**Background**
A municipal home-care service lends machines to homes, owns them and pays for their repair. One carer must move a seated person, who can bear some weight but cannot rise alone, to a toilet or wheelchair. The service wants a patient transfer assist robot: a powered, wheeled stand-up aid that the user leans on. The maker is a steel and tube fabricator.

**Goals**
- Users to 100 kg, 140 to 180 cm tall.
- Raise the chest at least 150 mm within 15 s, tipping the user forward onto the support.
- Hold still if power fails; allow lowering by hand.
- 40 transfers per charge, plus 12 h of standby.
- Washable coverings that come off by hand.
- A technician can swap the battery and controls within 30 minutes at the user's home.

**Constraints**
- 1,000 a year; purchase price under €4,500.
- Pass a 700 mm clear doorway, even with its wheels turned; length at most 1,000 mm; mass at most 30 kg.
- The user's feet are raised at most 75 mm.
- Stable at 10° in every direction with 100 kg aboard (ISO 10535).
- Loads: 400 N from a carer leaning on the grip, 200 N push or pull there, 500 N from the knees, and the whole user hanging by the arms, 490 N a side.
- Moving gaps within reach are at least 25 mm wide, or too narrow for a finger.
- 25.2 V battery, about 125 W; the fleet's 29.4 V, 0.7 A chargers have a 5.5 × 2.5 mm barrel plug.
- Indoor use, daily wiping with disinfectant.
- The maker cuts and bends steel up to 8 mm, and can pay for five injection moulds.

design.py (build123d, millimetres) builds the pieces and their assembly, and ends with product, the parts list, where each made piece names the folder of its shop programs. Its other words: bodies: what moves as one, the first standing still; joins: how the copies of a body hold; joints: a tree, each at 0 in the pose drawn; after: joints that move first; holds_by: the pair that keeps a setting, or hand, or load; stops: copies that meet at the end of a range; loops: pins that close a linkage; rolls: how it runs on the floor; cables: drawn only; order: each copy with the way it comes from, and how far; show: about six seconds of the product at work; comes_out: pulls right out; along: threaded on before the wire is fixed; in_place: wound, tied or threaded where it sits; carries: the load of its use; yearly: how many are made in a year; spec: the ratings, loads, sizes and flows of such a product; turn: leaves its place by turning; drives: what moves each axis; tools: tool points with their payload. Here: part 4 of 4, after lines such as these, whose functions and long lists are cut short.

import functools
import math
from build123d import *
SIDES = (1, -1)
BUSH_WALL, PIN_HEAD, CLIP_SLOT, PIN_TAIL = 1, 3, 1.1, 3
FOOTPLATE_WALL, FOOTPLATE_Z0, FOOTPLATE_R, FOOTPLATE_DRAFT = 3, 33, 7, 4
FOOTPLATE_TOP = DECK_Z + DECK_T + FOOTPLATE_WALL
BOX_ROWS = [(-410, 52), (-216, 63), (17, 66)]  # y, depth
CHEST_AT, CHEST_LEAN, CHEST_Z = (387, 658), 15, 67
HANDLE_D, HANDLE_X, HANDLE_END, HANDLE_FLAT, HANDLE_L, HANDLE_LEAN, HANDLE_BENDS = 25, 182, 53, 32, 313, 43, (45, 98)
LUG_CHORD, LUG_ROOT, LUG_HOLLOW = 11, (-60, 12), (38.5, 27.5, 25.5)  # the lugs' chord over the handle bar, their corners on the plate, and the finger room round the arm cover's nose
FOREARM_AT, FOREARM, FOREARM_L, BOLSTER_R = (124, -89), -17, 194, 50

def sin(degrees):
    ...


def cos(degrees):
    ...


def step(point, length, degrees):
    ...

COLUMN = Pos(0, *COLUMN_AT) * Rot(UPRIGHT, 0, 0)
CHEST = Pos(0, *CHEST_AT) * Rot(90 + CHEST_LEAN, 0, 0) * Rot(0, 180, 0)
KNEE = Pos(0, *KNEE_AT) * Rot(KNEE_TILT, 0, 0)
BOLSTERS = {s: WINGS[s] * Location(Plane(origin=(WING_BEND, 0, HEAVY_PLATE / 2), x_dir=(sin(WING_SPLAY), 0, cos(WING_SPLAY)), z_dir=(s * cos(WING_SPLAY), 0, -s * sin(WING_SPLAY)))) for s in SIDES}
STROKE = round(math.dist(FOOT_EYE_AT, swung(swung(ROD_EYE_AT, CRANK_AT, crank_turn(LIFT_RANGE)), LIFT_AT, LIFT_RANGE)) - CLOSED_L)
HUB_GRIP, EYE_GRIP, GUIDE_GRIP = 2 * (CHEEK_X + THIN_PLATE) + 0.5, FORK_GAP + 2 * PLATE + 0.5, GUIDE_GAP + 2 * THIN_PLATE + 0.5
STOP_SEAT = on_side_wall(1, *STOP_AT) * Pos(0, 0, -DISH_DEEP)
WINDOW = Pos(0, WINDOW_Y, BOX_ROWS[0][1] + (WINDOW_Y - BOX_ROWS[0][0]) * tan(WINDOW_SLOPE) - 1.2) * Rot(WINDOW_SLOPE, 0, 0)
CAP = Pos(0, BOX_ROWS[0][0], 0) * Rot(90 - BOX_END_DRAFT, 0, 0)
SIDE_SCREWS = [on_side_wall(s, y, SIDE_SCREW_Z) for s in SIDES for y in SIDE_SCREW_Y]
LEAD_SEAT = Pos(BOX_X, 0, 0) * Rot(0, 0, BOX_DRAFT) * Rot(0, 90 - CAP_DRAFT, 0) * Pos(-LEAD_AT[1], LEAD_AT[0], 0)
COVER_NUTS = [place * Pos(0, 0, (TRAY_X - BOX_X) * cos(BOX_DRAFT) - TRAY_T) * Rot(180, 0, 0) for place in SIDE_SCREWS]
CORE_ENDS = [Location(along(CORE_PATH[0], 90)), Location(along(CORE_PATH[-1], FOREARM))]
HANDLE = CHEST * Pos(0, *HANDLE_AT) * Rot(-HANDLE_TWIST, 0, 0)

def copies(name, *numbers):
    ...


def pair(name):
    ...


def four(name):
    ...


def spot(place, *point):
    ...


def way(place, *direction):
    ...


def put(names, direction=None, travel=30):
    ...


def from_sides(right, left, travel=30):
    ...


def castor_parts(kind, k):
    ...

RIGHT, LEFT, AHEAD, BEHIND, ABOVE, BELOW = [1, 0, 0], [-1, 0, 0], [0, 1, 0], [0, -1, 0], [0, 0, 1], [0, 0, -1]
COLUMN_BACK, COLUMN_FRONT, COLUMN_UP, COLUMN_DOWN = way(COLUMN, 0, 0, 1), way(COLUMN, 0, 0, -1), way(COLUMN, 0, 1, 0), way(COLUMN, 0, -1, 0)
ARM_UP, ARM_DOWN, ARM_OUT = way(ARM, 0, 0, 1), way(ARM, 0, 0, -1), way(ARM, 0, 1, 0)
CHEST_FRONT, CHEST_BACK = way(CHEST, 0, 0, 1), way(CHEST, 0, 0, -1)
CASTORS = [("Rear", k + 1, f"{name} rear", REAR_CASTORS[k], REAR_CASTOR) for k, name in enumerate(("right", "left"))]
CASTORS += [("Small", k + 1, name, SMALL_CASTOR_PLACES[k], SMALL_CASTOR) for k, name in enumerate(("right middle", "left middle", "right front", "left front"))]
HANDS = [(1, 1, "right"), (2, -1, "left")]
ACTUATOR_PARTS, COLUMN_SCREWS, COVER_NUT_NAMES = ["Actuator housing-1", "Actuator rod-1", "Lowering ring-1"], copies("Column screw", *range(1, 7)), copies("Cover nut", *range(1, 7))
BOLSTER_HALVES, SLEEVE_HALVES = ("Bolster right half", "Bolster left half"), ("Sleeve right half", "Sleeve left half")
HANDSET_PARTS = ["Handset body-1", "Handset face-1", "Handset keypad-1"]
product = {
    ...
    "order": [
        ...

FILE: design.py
        {"group": "link", "steps": [put("Link bar-1"), put(pair("Link eye"), RIGHT), *from_sides(copies("Link bush", 1, 3), copies("Link bush", 2, 4))]},
        {"group": "guide bar", "steps": [put("Guide bar-1"), *from_sides("Guide bush-1", "Guide bush-2", 15)]},
        {"group": "linkage", "steps": [
            put("Hub-1"), *from_sides("Crank plate-1", "Crank plate-2", 50), put("Guide lever-1", LEFT), put("Guide lever-2", LEFT), *from_sides("Hub bush-1", "Hub bush-2"),
            put("@link", ABOVE), put("@Eye pin-3", RIGHT, 60), put("Eye circlip-3", LEFT, 10), put("@guide bar", [0, *step((0, 0), 1, -45)], 70), put("@Guide pin-2", LEFT), put("Guide circlip-2", RIGHT, 10)]},
        *[{"group": f"{hand} wing", "steps": [
            put(f"Wing-{k}"), put(f"Bolster core-{k}", way(BOLSTERS[s], 1, 0, 0)), *[put(f"Core plug-{2 * k + n - 1}", way(BOLSTERS[s] * end, 0, 0, 1), 20) for n, end in enumerate(CORE_ENDS)],
            *[put(f"{name}-{k}", way(BOLSTERS[s], 0, 0, side), 70) for halves in (BOLSTER_HALVES, SLEEVE_HALVES) for name, side in zip(halves, SIDES)],  # the sleeve is sewn first and pulled on
            put(f"Wing bolt-{k}", CHEST_FRONT, 40)]} for k, s, hand in HANDS],
        {"group": "chest pad", "steps": [put("Pad board-1"), put(four("Pad post"), CHEST_BACK, 20), put("Chest pad-1", CHEST_FRONT, 90), put("Chest cover-1", CHEST_FRONT, 90)]},  # moulded round its board
        {"group": "handle", "steps": [put("Handle-1"), put(pair("Handle end"), CHEST_BACK)]},
        {"group": "chest support", "steps": [
            put("Hub-2"), *from_sides("Chest lug-1", "Chest lug-2", 50), {"put": ["Handle bar-1"], "path": [way(CHEST, 0, -LUG_CHORD, 0), [130, 0, 0]]}, put("Chest plate-1", CHEST_FRONT), put(pair("Wing peg"), CHEST_FRONT, 20),
            *from_sides("Hub bush-3", "Hub bush-4"), put("@right wing", CHEST_FRONT, 50), put("@left wing", CHEST_FRONT, 50), put(pair("Wing washer"), CHEST_BACK), put(pair("Wing nut"), CHEST_BACK),
            put("@chest pad", CHEST_FRONT, 350), *[{"put": copies("Pad screw", k, k + 2), "path": [way(CHEST, 0, 0, -22), way(CHEST, 0, aside, 0)]} for k, aside in ((1, 110), (2, -70))],
            put("@handle", CHEST_BACK, 20), put(four("Handle screw"), CHEST_BACK, 25)]},
        {"group": "column cover", "steps": [
            put("Column cover-1"), put("Indicator window-1", COLUMN_BACK), put(copies("Lamp lens", 1, 2, 3), way(COLUMN * WINDOW, 0, 0, 1), 10), put("Indicator board-1", COLUMN_FRONT, 60), put(pair("Indicator screw"), COLUMN_FRONT, 60),
            put("Charging socket-1", COLUMN_BACK), put("Charging socket nut-1", COLUMN_FRONT, 70), put(["Stop button body-1", "Stop button head-1"], way(COLUMN * STOP_SEAT, 0, 0, 1), 50),
            put("Stop button nut-1", way(COLUMN * STOP_SEAT, 0, 0, -1), 30), put("Stop button contacts-1", way(COLUMN * STOP_SEAT, 0, 0, -1), 15),
            put("Handset hanger-1", COLUMN_BACK), put(pair("Hanger screw"), COLUMN_BACK), put("Column cap-1", COLUMN_DOWN), put("Lead bush-1", way(COLUMN * CAP * LEAD_SEAT, 0, 0, 1), 15)]},
        # The box is wired, closed and tested on the bench. For service it comes off by its four front screws and its plug, with the arm's covers left on
        {"group": "control box", "steps": [
            put("Tray-1"), put(four("Board post") + four("Battery post"), COLUMN_FRONT, 15), put(four("Tray nut"), COLUMN_BACK, 10),
            *[put(name, way(COLUMN * place, 0, 0, 1), 10) for name, place in zip(COVER_NUT_NAMES, COVER_NUTS)], put("Motor socket-1", COLUMN_FRONT), put("Motor socket nut-1", COLUMN_BACK),
            put("Control board-1", COLUMN_BACK), put(four("Board screw"), COLUMN_BACK), put("Battery-1", COLUMN_BACK), put(four("Battery screw"), COLUMN_BACK),
            {"put": ["@column cover"], "turn": {"at": spot(COLUMN, 0, BOX_ROWS[0][0] - 3, 0), "axis": RIGHT, "angle": 4}, "path": [way(COLUMN, 0, -9, 0.6), way(COLUMN, 0, 0, 50)]},
            *[put(name, way(COLUMN * place, 0, 0, 1), 15) for name, place in zip(COLUMN_SCREWS, SIDE_SCREWS)]]},
        {"group": "knee support", "steps": [put("Knee plate-1"), put(pair("Knee stay"), BELOW, 60), put("Knee pad-1", way(KNEE, 0, 0, 1), 120), put("Knee cover-1", way(KNEE, 0, 0, 1), 130)]},
        put("@base frame"), put(pair("Socket plug"), BEHIND),
        *[put(castor_parts(kind, k) + [f"Brake pedal-{k}"] * (kind == "Rear"), BELOW) for kind, k, *_ in CASTORS],
        put(pair("Lock nut"), ABOVE), put(pair("Stem cap"), ABOVE), {"put": ["Footplate-1"], "path": [[0, 0, FOOTPLATE_TOP - FOOTPLATE_Z0 - 2], [0, 110, 0]]},
        put("@arm frame", [0, -cos(30), sin(30)], 110), put("Lift shaft-1", RIGHT, 260), *from_sides("Shaft washer-1", "Shaft washer-2"), *from_sides("Lock nut-3", "Lock nut-4"), *from_sides("Shaft cap-1", "Shaft cap-2"),
        put(pair("Pivot guard"), BEHIND, 90), put("@control box", COLUMN_BACK, 60), put(four("Tray screw"), COLUMN_FRONT, 15),
        put("@linkage", [0, *step((0, 0), 1, -25)], 150), put("@Hub pin-1", LEFT, 130), put("Hub circlip-1", RIGHT, 10), put("@Guide pin-1", RIGHT), put("Guide circlip-1", LEFT, 5),
        put("@chest support", [0, cos(CHEST_LEAN - 45), sin(CHEST_LEAN - 45)], 80), {"put": ["@Hub pin-2"], "path": [[-HUB_GRIP - 2 * PIN_TAIL, 0, 0], [0, 0, -90]]}, put("Hub circlip-2", RIGHT, 10),
        put("@Eye pin-4", LEFT, 115), put("Eye circlip-4", RIGHT, 10),
        put(ACTUATOR_PARTS, AHEAD, 40), put("@Eye pin-1", LEFT, 80), put("@Eye pin-2", RIGHT, 80), *from_sides("Eye circlip-1", "Eye circlip-2", 10), {"put": ["Motor plug-1"], "path": [way(COLUMN, 0, 0, -45), way(COLUMN, 0, 60, 0), [-150, 0, 0]]},
        put("Arm cover-1", ARM_UP, 100), put("Warning label-1", ARM_UP), put(four("Arm cover screw"), ARM_DOWN, 150), put("Throat cover-1", [0, *step((0, 0), 1, -30)], 220), *from_sides(pair("Throat screw"), copies("Throat screw", 3, 4), 15),
        put("@knee support", AHEAD, 130), *[put([f"Plunger body-{k}", f"Plunger pin-{k}"], ABOVE) for k, *_ in HANDS],
        # The handset comes with its lead, bush and plug; the plug goes in through the cap before the box is closed, and the lead is laid by hand last
        put(HANDSET_PARTS, COLUMN_UP, 45), {"put": ["Coiled lead-1"], "in_place": "threaded"}, {"put": ["Lead tie-1"], "in_place": "tied"},
    ],
    "show": [
        {"move": {"stroke": STROKE}, "seconds": 2.5},
        {"move": {"roll": -300}, "seconds": 1.2},
        {"move": {"stroke": 0}, "seconds": 2.5},
    ],
    "spec": {
        "size": [880, 550, None], "grams": 30000, "volts": 25.2, "watts": 125,
        "loads": [
            *[{"on": "Handle-1", "newtons": 200, "way": push} for push in (AHEAD, BEHIND)], {"on": "Knee pad-1", "newtons": 500, "way": BEHIND},
            {"on": "Handle-1", "newtons": 400, "way": BELOW, "at": spot(HANDLE, 0, HANDLE_L, 0)},  # the carer leans on the grip
            *[{"on": f"Bolster core-{k}", "newtons": 490, "way": BELOW, "at": spot(BOLSTERS[s], *step(FOREARM_AT, FOREARM_L / 2, FOREARM), 0)} for k, s, _ in HANDS]],  # for strength: the whole user, hanging by the arms
    },
}
